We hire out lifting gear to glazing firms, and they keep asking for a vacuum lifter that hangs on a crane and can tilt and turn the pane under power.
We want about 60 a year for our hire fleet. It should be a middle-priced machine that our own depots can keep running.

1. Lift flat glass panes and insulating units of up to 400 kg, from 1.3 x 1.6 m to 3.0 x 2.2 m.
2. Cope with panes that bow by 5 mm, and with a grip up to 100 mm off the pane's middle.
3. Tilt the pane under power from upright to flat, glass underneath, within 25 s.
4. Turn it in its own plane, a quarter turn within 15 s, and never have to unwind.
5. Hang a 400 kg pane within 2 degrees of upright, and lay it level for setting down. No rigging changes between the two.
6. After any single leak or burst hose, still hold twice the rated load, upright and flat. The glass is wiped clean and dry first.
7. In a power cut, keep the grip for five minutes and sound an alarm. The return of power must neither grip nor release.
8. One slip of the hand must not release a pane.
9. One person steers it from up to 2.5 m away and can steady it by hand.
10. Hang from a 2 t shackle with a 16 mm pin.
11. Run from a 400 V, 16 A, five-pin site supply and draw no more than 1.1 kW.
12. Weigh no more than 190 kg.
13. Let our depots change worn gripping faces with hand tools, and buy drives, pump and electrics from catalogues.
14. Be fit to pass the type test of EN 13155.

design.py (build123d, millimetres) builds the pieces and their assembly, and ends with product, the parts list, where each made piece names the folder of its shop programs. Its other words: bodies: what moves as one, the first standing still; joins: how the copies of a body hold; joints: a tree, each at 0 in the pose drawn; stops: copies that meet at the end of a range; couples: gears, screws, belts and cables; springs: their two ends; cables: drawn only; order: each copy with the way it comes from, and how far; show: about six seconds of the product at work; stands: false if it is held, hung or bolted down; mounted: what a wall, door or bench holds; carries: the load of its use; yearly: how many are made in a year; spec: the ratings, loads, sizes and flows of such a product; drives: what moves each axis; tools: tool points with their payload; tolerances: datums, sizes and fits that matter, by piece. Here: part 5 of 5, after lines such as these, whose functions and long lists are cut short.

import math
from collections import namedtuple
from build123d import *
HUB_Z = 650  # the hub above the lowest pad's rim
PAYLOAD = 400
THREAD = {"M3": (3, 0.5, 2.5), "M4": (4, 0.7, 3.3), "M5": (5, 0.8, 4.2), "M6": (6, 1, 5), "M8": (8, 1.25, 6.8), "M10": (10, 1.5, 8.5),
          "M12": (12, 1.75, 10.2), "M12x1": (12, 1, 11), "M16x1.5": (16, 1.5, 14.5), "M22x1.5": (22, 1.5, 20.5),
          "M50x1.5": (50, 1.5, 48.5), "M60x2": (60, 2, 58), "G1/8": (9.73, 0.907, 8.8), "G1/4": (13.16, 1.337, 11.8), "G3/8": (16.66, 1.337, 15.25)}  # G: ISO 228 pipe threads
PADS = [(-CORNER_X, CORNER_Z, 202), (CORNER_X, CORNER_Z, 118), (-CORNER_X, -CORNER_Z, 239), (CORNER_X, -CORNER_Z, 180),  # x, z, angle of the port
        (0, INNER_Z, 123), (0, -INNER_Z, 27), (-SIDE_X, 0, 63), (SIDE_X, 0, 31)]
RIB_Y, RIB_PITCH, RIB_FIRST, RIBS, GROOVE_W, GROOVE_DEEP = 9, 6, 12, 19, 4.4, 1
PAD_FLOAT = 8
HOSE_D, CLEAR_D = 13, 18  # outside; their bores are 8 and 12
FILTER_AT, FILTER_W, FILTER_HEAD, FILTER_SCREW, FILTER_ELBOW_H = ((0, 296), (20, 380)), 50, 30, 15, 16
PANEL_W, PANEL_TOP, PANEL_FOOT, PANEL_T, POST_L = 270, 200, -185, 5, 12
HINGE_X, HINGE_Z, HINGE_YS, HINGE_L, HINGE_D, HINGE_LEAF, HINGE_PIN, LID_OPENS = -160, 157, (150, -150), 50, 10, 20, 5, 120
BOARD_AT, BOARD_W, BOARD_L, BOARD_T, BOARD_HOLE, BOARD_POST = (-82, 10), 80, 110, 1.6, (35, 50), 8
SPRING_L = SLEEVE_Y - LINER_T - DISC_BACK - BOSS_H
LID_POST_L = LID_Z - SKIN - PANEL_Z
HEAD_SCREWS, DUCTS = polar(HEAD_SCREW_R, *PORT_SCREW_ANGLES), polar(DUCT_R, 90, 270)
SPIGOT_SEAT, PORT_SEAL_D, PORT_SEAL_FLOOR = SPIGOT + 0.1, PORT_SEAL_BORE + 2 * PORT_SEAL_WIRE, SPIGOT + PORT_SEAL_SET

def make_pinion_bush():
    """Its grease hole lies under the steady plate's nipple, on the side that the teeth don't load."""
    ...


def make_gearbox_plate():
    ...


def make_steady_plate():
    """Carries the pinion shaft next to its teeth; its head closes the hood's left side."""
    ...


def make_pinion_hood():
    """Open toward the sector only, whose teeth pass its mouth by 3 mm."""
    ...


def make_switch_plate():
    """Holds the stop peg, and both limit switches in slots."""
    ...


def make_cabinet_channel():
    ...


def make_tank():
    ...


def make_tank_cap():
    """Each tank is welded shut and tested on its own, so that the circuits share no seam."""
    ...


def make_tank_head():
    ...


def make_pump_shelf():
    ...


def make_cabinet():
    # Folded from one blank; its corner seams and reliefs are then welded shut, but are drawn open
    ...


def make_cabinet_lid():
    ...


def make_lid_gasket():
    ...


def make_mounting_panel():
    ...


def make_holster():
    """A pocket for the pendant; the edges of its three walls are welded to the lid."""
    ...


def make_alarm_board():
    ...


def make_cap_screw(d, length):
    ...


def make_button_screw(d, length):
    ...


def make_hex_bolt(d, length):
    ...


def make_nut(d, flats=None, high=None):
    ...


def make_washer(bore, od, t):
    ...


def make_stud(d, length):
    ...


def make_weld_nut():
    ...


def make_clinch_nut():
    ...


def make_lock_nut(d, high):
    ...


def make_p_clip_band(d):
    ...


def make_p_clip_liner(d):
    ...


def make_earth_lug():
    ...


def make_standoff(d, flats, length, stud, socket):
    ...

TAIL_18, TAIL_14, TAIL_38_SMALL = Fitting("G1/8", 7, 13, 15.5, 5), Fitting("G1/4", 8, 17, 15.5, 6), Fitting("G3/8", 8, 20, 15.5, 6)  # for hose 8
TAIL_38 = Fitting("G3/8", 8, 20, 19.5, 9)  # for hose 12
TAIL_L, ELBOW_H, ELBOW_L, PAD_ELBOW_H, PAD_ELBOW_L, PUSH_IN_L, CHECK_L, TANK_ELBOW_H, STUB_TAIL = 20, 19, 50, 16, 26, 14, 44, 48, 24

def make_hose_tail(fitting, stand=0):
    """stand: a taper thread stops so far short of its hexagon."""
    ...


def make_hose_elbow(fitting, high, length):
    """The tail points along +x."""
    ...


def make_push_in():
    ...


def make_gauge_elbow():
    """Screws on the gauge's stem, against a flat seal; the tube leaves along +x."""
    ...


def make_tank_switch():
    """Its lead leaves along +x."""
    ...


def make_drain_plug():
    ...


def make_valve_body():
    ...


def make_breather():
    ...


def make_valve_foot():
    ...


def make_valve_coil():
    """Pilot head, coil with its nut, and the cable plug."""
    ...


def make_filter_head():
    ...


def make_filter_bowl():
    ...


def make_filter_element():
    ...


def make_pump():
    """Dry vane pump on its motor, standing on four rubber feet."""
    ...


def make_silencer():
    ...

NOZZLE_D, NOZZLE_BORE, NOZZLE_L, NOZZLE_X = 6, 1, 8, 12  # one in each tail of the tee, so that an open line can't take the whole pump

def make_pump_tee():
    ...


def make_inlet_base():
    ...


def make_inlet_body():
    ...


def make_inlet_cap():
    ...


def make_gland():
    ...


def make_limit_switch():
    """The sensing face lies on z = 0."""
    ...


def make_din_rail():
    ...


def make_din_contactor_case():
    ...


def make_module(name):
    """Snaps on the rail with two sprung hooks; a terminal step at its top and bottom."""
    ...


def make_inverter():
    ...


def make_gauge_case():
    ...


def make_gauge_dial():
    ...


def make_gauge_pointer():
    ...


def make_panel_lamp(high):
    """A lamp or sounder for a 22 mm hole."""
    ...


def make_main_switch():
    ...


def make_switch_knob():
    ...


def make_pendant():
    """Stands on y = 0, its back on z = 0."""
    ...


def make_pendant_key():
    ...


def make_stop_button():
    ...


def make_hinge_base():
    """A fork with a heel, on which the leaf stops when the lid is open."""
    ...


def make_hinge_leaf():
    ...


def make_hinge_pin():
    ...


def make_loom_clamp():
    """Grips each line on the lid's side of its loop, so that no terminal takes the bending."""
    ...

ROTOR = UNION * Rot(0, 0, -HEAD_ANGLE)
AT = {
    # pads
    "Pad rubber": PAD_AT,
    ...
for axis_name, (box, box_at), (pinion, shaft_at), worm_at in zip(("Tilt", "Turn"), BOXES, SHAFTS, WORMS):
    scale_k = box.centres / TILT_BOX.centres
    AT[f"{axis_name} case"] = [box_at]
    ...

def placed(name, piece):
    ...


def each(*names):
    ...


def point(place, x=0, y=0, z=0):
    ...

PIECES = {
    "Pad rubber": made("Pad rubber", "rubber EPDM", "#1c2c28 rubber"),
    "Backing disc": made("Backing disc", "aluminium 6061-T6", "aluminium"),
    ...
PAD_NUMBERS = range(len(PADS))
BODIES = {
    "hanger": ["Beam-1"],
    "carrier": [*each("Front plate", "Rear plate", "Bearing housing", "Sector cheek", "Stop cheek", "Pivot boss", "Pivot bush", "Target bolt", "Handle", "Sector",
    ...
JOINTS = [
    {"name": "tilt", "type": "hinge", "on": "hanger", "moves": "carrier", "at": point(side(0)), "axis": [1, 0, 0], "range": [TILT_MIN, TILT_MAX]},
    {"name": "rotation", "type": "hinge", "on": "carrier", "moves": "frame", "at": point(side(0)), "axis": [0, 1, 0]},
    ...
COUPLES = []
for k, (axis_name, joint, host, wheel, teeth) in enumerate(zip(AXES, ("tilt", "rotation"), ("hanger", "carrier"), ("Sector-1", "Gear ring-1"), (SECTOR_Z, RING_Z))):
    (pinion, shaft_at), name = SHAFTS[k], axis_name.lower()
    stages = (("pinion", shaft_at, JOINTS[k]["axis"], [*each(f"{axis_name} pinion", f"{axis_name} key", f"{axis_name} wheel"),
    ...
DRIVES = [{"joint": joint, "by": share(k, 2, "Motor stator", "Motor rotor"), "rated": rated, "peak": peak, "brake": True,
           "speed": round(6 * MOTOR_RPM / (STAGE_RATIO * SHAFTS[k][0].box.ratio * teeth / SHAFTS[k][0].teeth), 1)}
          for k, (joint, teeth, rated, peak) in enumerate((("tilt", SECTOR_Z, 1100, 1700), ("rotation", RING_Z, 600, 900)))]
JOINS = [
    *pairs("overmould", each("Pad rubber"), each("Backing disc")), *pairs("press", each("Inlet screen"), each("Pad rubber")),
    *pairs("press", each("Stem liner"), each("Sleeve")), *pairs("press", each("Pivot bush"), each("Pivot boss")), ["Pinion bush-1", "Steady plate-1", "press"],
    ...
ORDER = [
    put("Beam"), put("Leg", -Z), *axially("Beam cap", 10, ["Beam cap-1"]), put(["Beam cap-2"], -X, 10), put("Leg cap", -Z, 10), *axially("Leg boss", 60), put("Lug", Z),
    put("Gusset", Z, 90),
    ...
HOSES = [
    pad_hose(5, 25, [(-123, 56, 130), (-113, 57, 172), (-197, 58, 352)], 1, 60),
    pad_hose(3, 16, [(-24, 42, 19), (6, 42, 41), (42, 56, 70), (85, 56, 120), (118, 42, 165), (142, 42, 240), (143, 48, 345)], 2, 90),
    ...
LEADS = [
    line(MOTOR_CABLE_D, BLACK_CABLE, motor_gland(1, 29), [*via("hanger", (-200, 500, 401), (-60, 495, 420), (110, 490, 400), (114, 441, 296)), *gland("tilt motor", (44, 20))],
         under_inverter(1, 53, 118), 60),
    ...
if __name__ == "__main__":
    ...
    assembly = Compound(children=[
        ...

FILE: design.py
        *placed("Gearbox plate", make_gearbox_plate()),  # Gearbox plate
        *placed("Steady plate", make_steady_plate()),  # Steady plate
        *placed("Pinion bush", make_pinion_bush()),  # Pinion bush
        *placed("Pinion hood", make_pinion_hood()),  # Pinion hood
        *placed("Hood screw", make_button_screw(5, 10)),  # Hood screw
        *placed("Switch plate", make_switch_plate()),  # Switch plate
        *placed("Limit switch", make_limit_switch()),  # Limit switch
        *placed("Switch nut", make_nut(12, 17, 4)),  # Switch nut
        *placed("Cabinet channel", make_cabinet_channel()),  # Cabinet channel
        *placed("Tank", make_tank()),  # Tank
        *placed("Tank cap", make_tank_cap()),  # Tank cap
        *placed("Tank head", make_tank_head()),  # Tank head
        *placed("Drain plug", make_drain_plug()),  # Drain plug
        *placed("Check valve", make_hose_elbow(TAIL_38_SMALL, CHECK_L, STUB_TAIL)),  # Check valve
        *placed("Tank elbow", make_hose_elbow(TAIL_38, TANK_ELBOW_H, STUB_TAIL)),  # Tank elbow
        *placed("Tank tail", make_hose_tail(TAIL_38)),  # Tank tail
        *placed("Tank switch", make_tank_switch()),  # Tank switch
        *placed("Pump shelf", make_pump_shelf()),  # Pump shelf
        *placed("Pump", make_pump()),  # Pump
        *placed("Pump bolt", make_hex_bolt(6, 12)),  # Pump bolt
        *placed("Pump tee", make_pump_tee()),  # Pump tee
        *placed("Pump nozzle", make_washer(NOZZLE_BORE, NOZZLE_D, NOZZLE_L)),  # Pump nozzle
        *placed("Silencer", make_silencer()),  # Silencer
        *placed("Filter head", make_filter_head()),  # Filter head
        *placed("Filter bowl", make_filter_bowl()),  # Filter bowl
        *placed("Filter element", make_filter_element()),  # Filter element
        *placed("Filter screw", make_button_screw(5, 8)),  # Filter screw
        *placed("Filter tail", make_hose_tail(TAIL_38)),  # Filter tail
        *placed("Filter elbow", make_hose_elbow(TAIL_38_SMALL, FILTER_ELBOW_H, PAD_ELBOW_L)),  # Filter elbow
        *placed("Hose clip", make_p_clip_band(HOSE_D)),  # Hose clip
        *placed("Hose clip liner", make_p_clip_liner(HOSE_D)),  # Hose clip liner
        *placed("Hose clip screw", make_button_screw(5, 12)),  # Hose clip screw
        *placed("Hose clip nut", make_lock_nut(5, 6.2)),  # Hose clip nut
        *placed("Sense fitting", make_push_in()),  # Sense fitting
        *placed("Valve body", make_valve_body()),  # Valve body
        *placed("Valve foot", make_valve_foot()),  # Valve foot
        *placed("Valve coil", make_valve_coil()),  # Valve coil
        *placed("Valve screw", make_cap_screw(4, 35)),  # Valve screw
        *placed("Valve nut", make_clinch_nut()),  # Valve nut
        *placed("Valve elbow", make_hose_elbow(TAIL_38, ELBOW_H, ELBOW_L)),  # Valve elbow
        *placed("Breather", make_breather()),  # Breather
        *placed("Valve tail", make_hose_tail(TAIL_38)),  # Valve tail
        *placed("Cabinet", make_cabinet()),  # Cabinet
        *placed("Cabinet bolt", make_hex_bolt(8, 16)),  # Cabinet bolt
        *placed("Cabinet washer", make_washer(8.4, 15, 0.8)),  # Cabinet washer
        *placed("Cabinet nut", make_nut(8)),  # Cabinet nut
        *placed("Weld nut", make_weld_nut()),  # Weld nut
        *placed("Hinge base", make_hinge_base()),  # Hinge base
        *placed("Hinge leaf", make_hinge_leaf()),  # Hinge leaf
        *placed("Hinge pin", make_hinge_pin()),  # Hinge pin
        *placed("Loom clamp", make_loom_clamp()),  # Loom clamp
        *placed("Lid screw", make_button_screw(5, 10)),  # Lid screw
        *placed("Cabinet lid", make_cabinet_lid()),  # Cabinet lid
        *placed("Lid gasket", make_lid_gasket()),  # Lid gasket
        *placed("Panel post", make_nut(5, 8, POST_L)),  # Panel post
        *placed("Post screw", make_button_screw(5, 8)),  # Post screw
        *placed("Lid post", make_standoff(5, 8, LID_POST_L, 10, 12)),  # Lid post
        *placed("Panel screw", make_button_screw(5, 10)),  # Panel screw
        *placed("Mounting panel", make_mounting_panel()),  # Mounting panel
        *placed("Din rail", make_din_rail()),  # Din rail
        *placed("Rail screw", make_button_screw(4, 6)),  # Rail screw
        *placed("Breaker", make_module("Breaker")),  # Breaker
        *placed("Phase monitor", make_module("Phase monitor")),  # Phase monitor
        *placed("Contactor", make_din_contactor_case()),  # Contactor
        *placed("Pump starter", make_module("Pump starter")),  # Pump starter
        *placed("Grip relay", make_module("Grip relay")),  # Grip relay
        *placed("Power supply", make_module("Power supply")),  # Power supply
        *placed("Release relay", make_module("Release relay")),  # Release relay
        *placed("Relay", make_module("Relay")),  # Relay
        *placed("Vacuum switch", make_module("Vacuum switch")),  # Vacuum switch
        *placed("Terminal row", make_module("Terminal row")),  # Terminal row
        *placed("Inverter", make_inverter()),  # Inverter
        *placed("Inverter screw", make_cap_screw(4, 8)),  # Inverter screw
        *placed("Earth screw", make_button_screw(4, 6)),  # Earth screw
        *placed("Earth stud", make_stud(4, 10)),  # Earth stud
        *placed("Earth nut", make_lock_nut(4, 5)),  # Earth nut
        *placed("Earth washer", make_washer(4.3, 8, 0.5)),  # Earth washer
        *placed("Earth lug", make_earth_lug()),  # Earth lug
        *placed("Board post", make_standoff(3, 5.5, BOARD_POST, 5, 6)),  # Board post
        *placed("Alarm board", make_alarm_board()),  # Alarm board
        *placed("Board screw", make_button_screw(3, 6)),  # Board screw
        *placed("Inlet base", make_inlet_base()),  # Inlet base
        *placed("Inlet body", make_inlet_body()),  # Inlet body
        *placed("Inlet cap", make_inlet_cap()),  # Inlet cap
        *placed("Inlet screw", make_cap_screw(4, 12)),  # Inlet screw
        *placed("Inlet nut", make_nut(4)),  # Inlet nut
        *placed("Gland", make_gland()),  # Gland
        *placed("Gland nut", make_nut(16, 21, 5)),  # Gland nut
        *placed("Gauge case", make_gauge_case()),  # Gauge case
        *placed("Gauge dial", make_gauge_dial()),  # Gauge dial
        *placed("Gauge pointer", make_gauge_pointer()),  # Gauge pointer
        *placed("Gauge nut", make_nut(THREAD["G1/4"][0], 18, 5)),  # Gauge nut
        *placed("Gauge elbow", make_gauge_elbow()),  # Gauge elbow
        *placed("Ready lamp", make_panel_lamp(12)),  # Ready lamp
        *placed("Alarm lamp", make_panel_lamp(12)),  # Alarm lamp
        *placed("Sounder", make_panel_lamp(16)),  # Sounder
        *placed("Lamp nut", make_nut(22, 27, 6)),  # Lamp nut
        *placed("Main switch", make_main_switch()),  # Main switch
        *placed("Switch knob", make_switch_knob()),  # Switch knob
        *placed("Holster", make_holster()),  # Holster
        *placed("Pendant", make_pendant()),  # Pendant
        *placed("Pendant key", make_pendant_key()),  # Pendant key
        *placed("Stop button", make_stop_button()),  # Stop button
    ])

product = {
    "name": "Eight-pad vacuum glass lifter with powered tilt and rotation",
    "yearly": 60,
    "pieces": PIECES,
    "bodies": BODIES,
    "joins": JOINS,
    "joints": JOINTS,
    "couples": COUPLES,
    "drives": DRIVES,
    "tolerances": {"together": [["Gear ring", "Hub disc"]]},
    "stops": [*[{"joint": f"float {k + 1}", "at": 0, "between": [f"Stem washer-{k + 1}", f"Stem liner-{k + 1 + len(PADS)}"]} for k in PAD_NUMBERS],
              *[{"joint": f"float {k + 1}", "at": PAD_FLOAT, "between": [f"Pad stem-{k + 1}", f"Stem liner-{k + 1}"]} for k in PAD_NUMBERS],
              {"joint": "lid", "at": 0, "between": ["Cabinet lid-1", "Lid post-1"]}, {"joint": "lid", "at": LID_OPENS, "between": ["Hinge leaf-1", "Hinge base-1"]}],
    "springs": [{"copy": f"Pad spring-{k + 1}", "from": [f"pad {k + 1}", point(at)], "to": ["frame", point(at, z=SPRING_L)]} for k, at in enumerate(AT["Pad spring"])],
    # Rails and what hangs on them:
    #   400 V three-phase, 6 A: inlet, main switch, breaker, phase monitor. The contactor (9 A) feeds both inverters (1.5 A each); each inverter drives
    #     and protects one motor (0.8 A), and works its brake, through 7 x 0.75 mm2. The pump starter, with its overload, runs the pump (0.6 A) through 4 x 0.75 mm2.
    #   Earth: from the inlet to the panel and its earth terminals; from there to a stud in the cabinet, a stud in the lid, and motors and pump in their
    #     cables. Serrated washers bond the cabinet to the hanger.
    #   24 V DC, 2.5 A, short-circuit proof: the power supply, through the terminal row. Pendant (18 x 0.5 mm2): four hold-to-run buttons to the inverters'
    #     inputs, and the two limit switches (3 x 0.25 mm2) to the tilt inverter's.
    #     Stop: relay 1 follows the phase monitor. One of its contacts, in series with the stop button, holds the contactor; when that drops, the drives
    #       lose power and the brakes close, while pump, grip and alarm stay on.
    #     Pump: relay 1's other contact feeds the two tank switches (2 x 0.5 mm2, in parallel), and they the starter's coil. The pump runs until both tanks
    #       have 72 kPa and again when either has 65, whether the pads grip or not.
    #     Grip: the key pulls relay 2, which throws both valves (0.2 A each, 2 x 0.5 mm2) to the tanks and sets the grip relay; that arms the alarm.
    #     Release: each of the two keys has its own cores to the release relay, which wants both pressed within 0.5 s and held for 2 s, and locks out on a
    #       short or a stuck key. Only its output pulls relay 3, which throws the valves the other way and resets the grip relay.
    #     Valves and grip relay latch, and have current only while a key is held: neither a power cut nor its end grips or releases a pane.
    #   12 V, 0.1 A, with a fused 8.4 V back-up cell: the alarm board. Its green lamp needs a current from the mains through both vacuum switches on the
    #     pad side, which close above 60 kPa, and a sound cell. Low vacuum, a broken wire, a power cut, or a flat or missing cell gives sounder and red lamp.
    #   The cabinet's 45 W leave through its 0.5 m2 of sheet, at 16 K.
    "cables": HOSES + LEADS,
    "tools": [{"on": "Hub disc-1", "at": [0, RIB_Y, HUB_Z], "payload_kg": PAYLOAD}],
    "order": ORDER,
    "show": [{"move": {"rotation": 90}, "seconds": 2}, {"move": {"tilt": 90}, "seconds": 2}, {"move": {"rotation": 180}, "seconds": 1.5},
             {"move": {"tilt": 0, "rotation": 360}, "seconds": 2.5}],
    "carries": [{"on": each("Backing disc"), "newtons": round(PAYLOAD * 9.81)}],
    "stands": False,
    "mounted": ["Lug-1"],  # it hangs on a crane's hook, and can swing and swivel there
    "spec": {"grams": 169000, "size": [1030, None, None], "volts": 400, "watts": 1100,
             "loads": [{"joint": "tilt", "newton_metres": 850}, {"joint": "rotation", "newton_metres": 400}],
             "flows": [{"of": "air", "bar": -0.7, "in": point(AT["Manifold tail"][0], z=TAIL_L - 2), "out": point(AT["Manifold tail"][3], z=TAIL_L - 2), "bore": 5},
                       {"of": "air", "bar": -0.7, "in": point(AT["Head tail"][0], z=TAIL_L - 2), "out": point(ROTOR, *DUCTS[0], PORT_SEAL_FLOOR), "bore": 4}]},
}
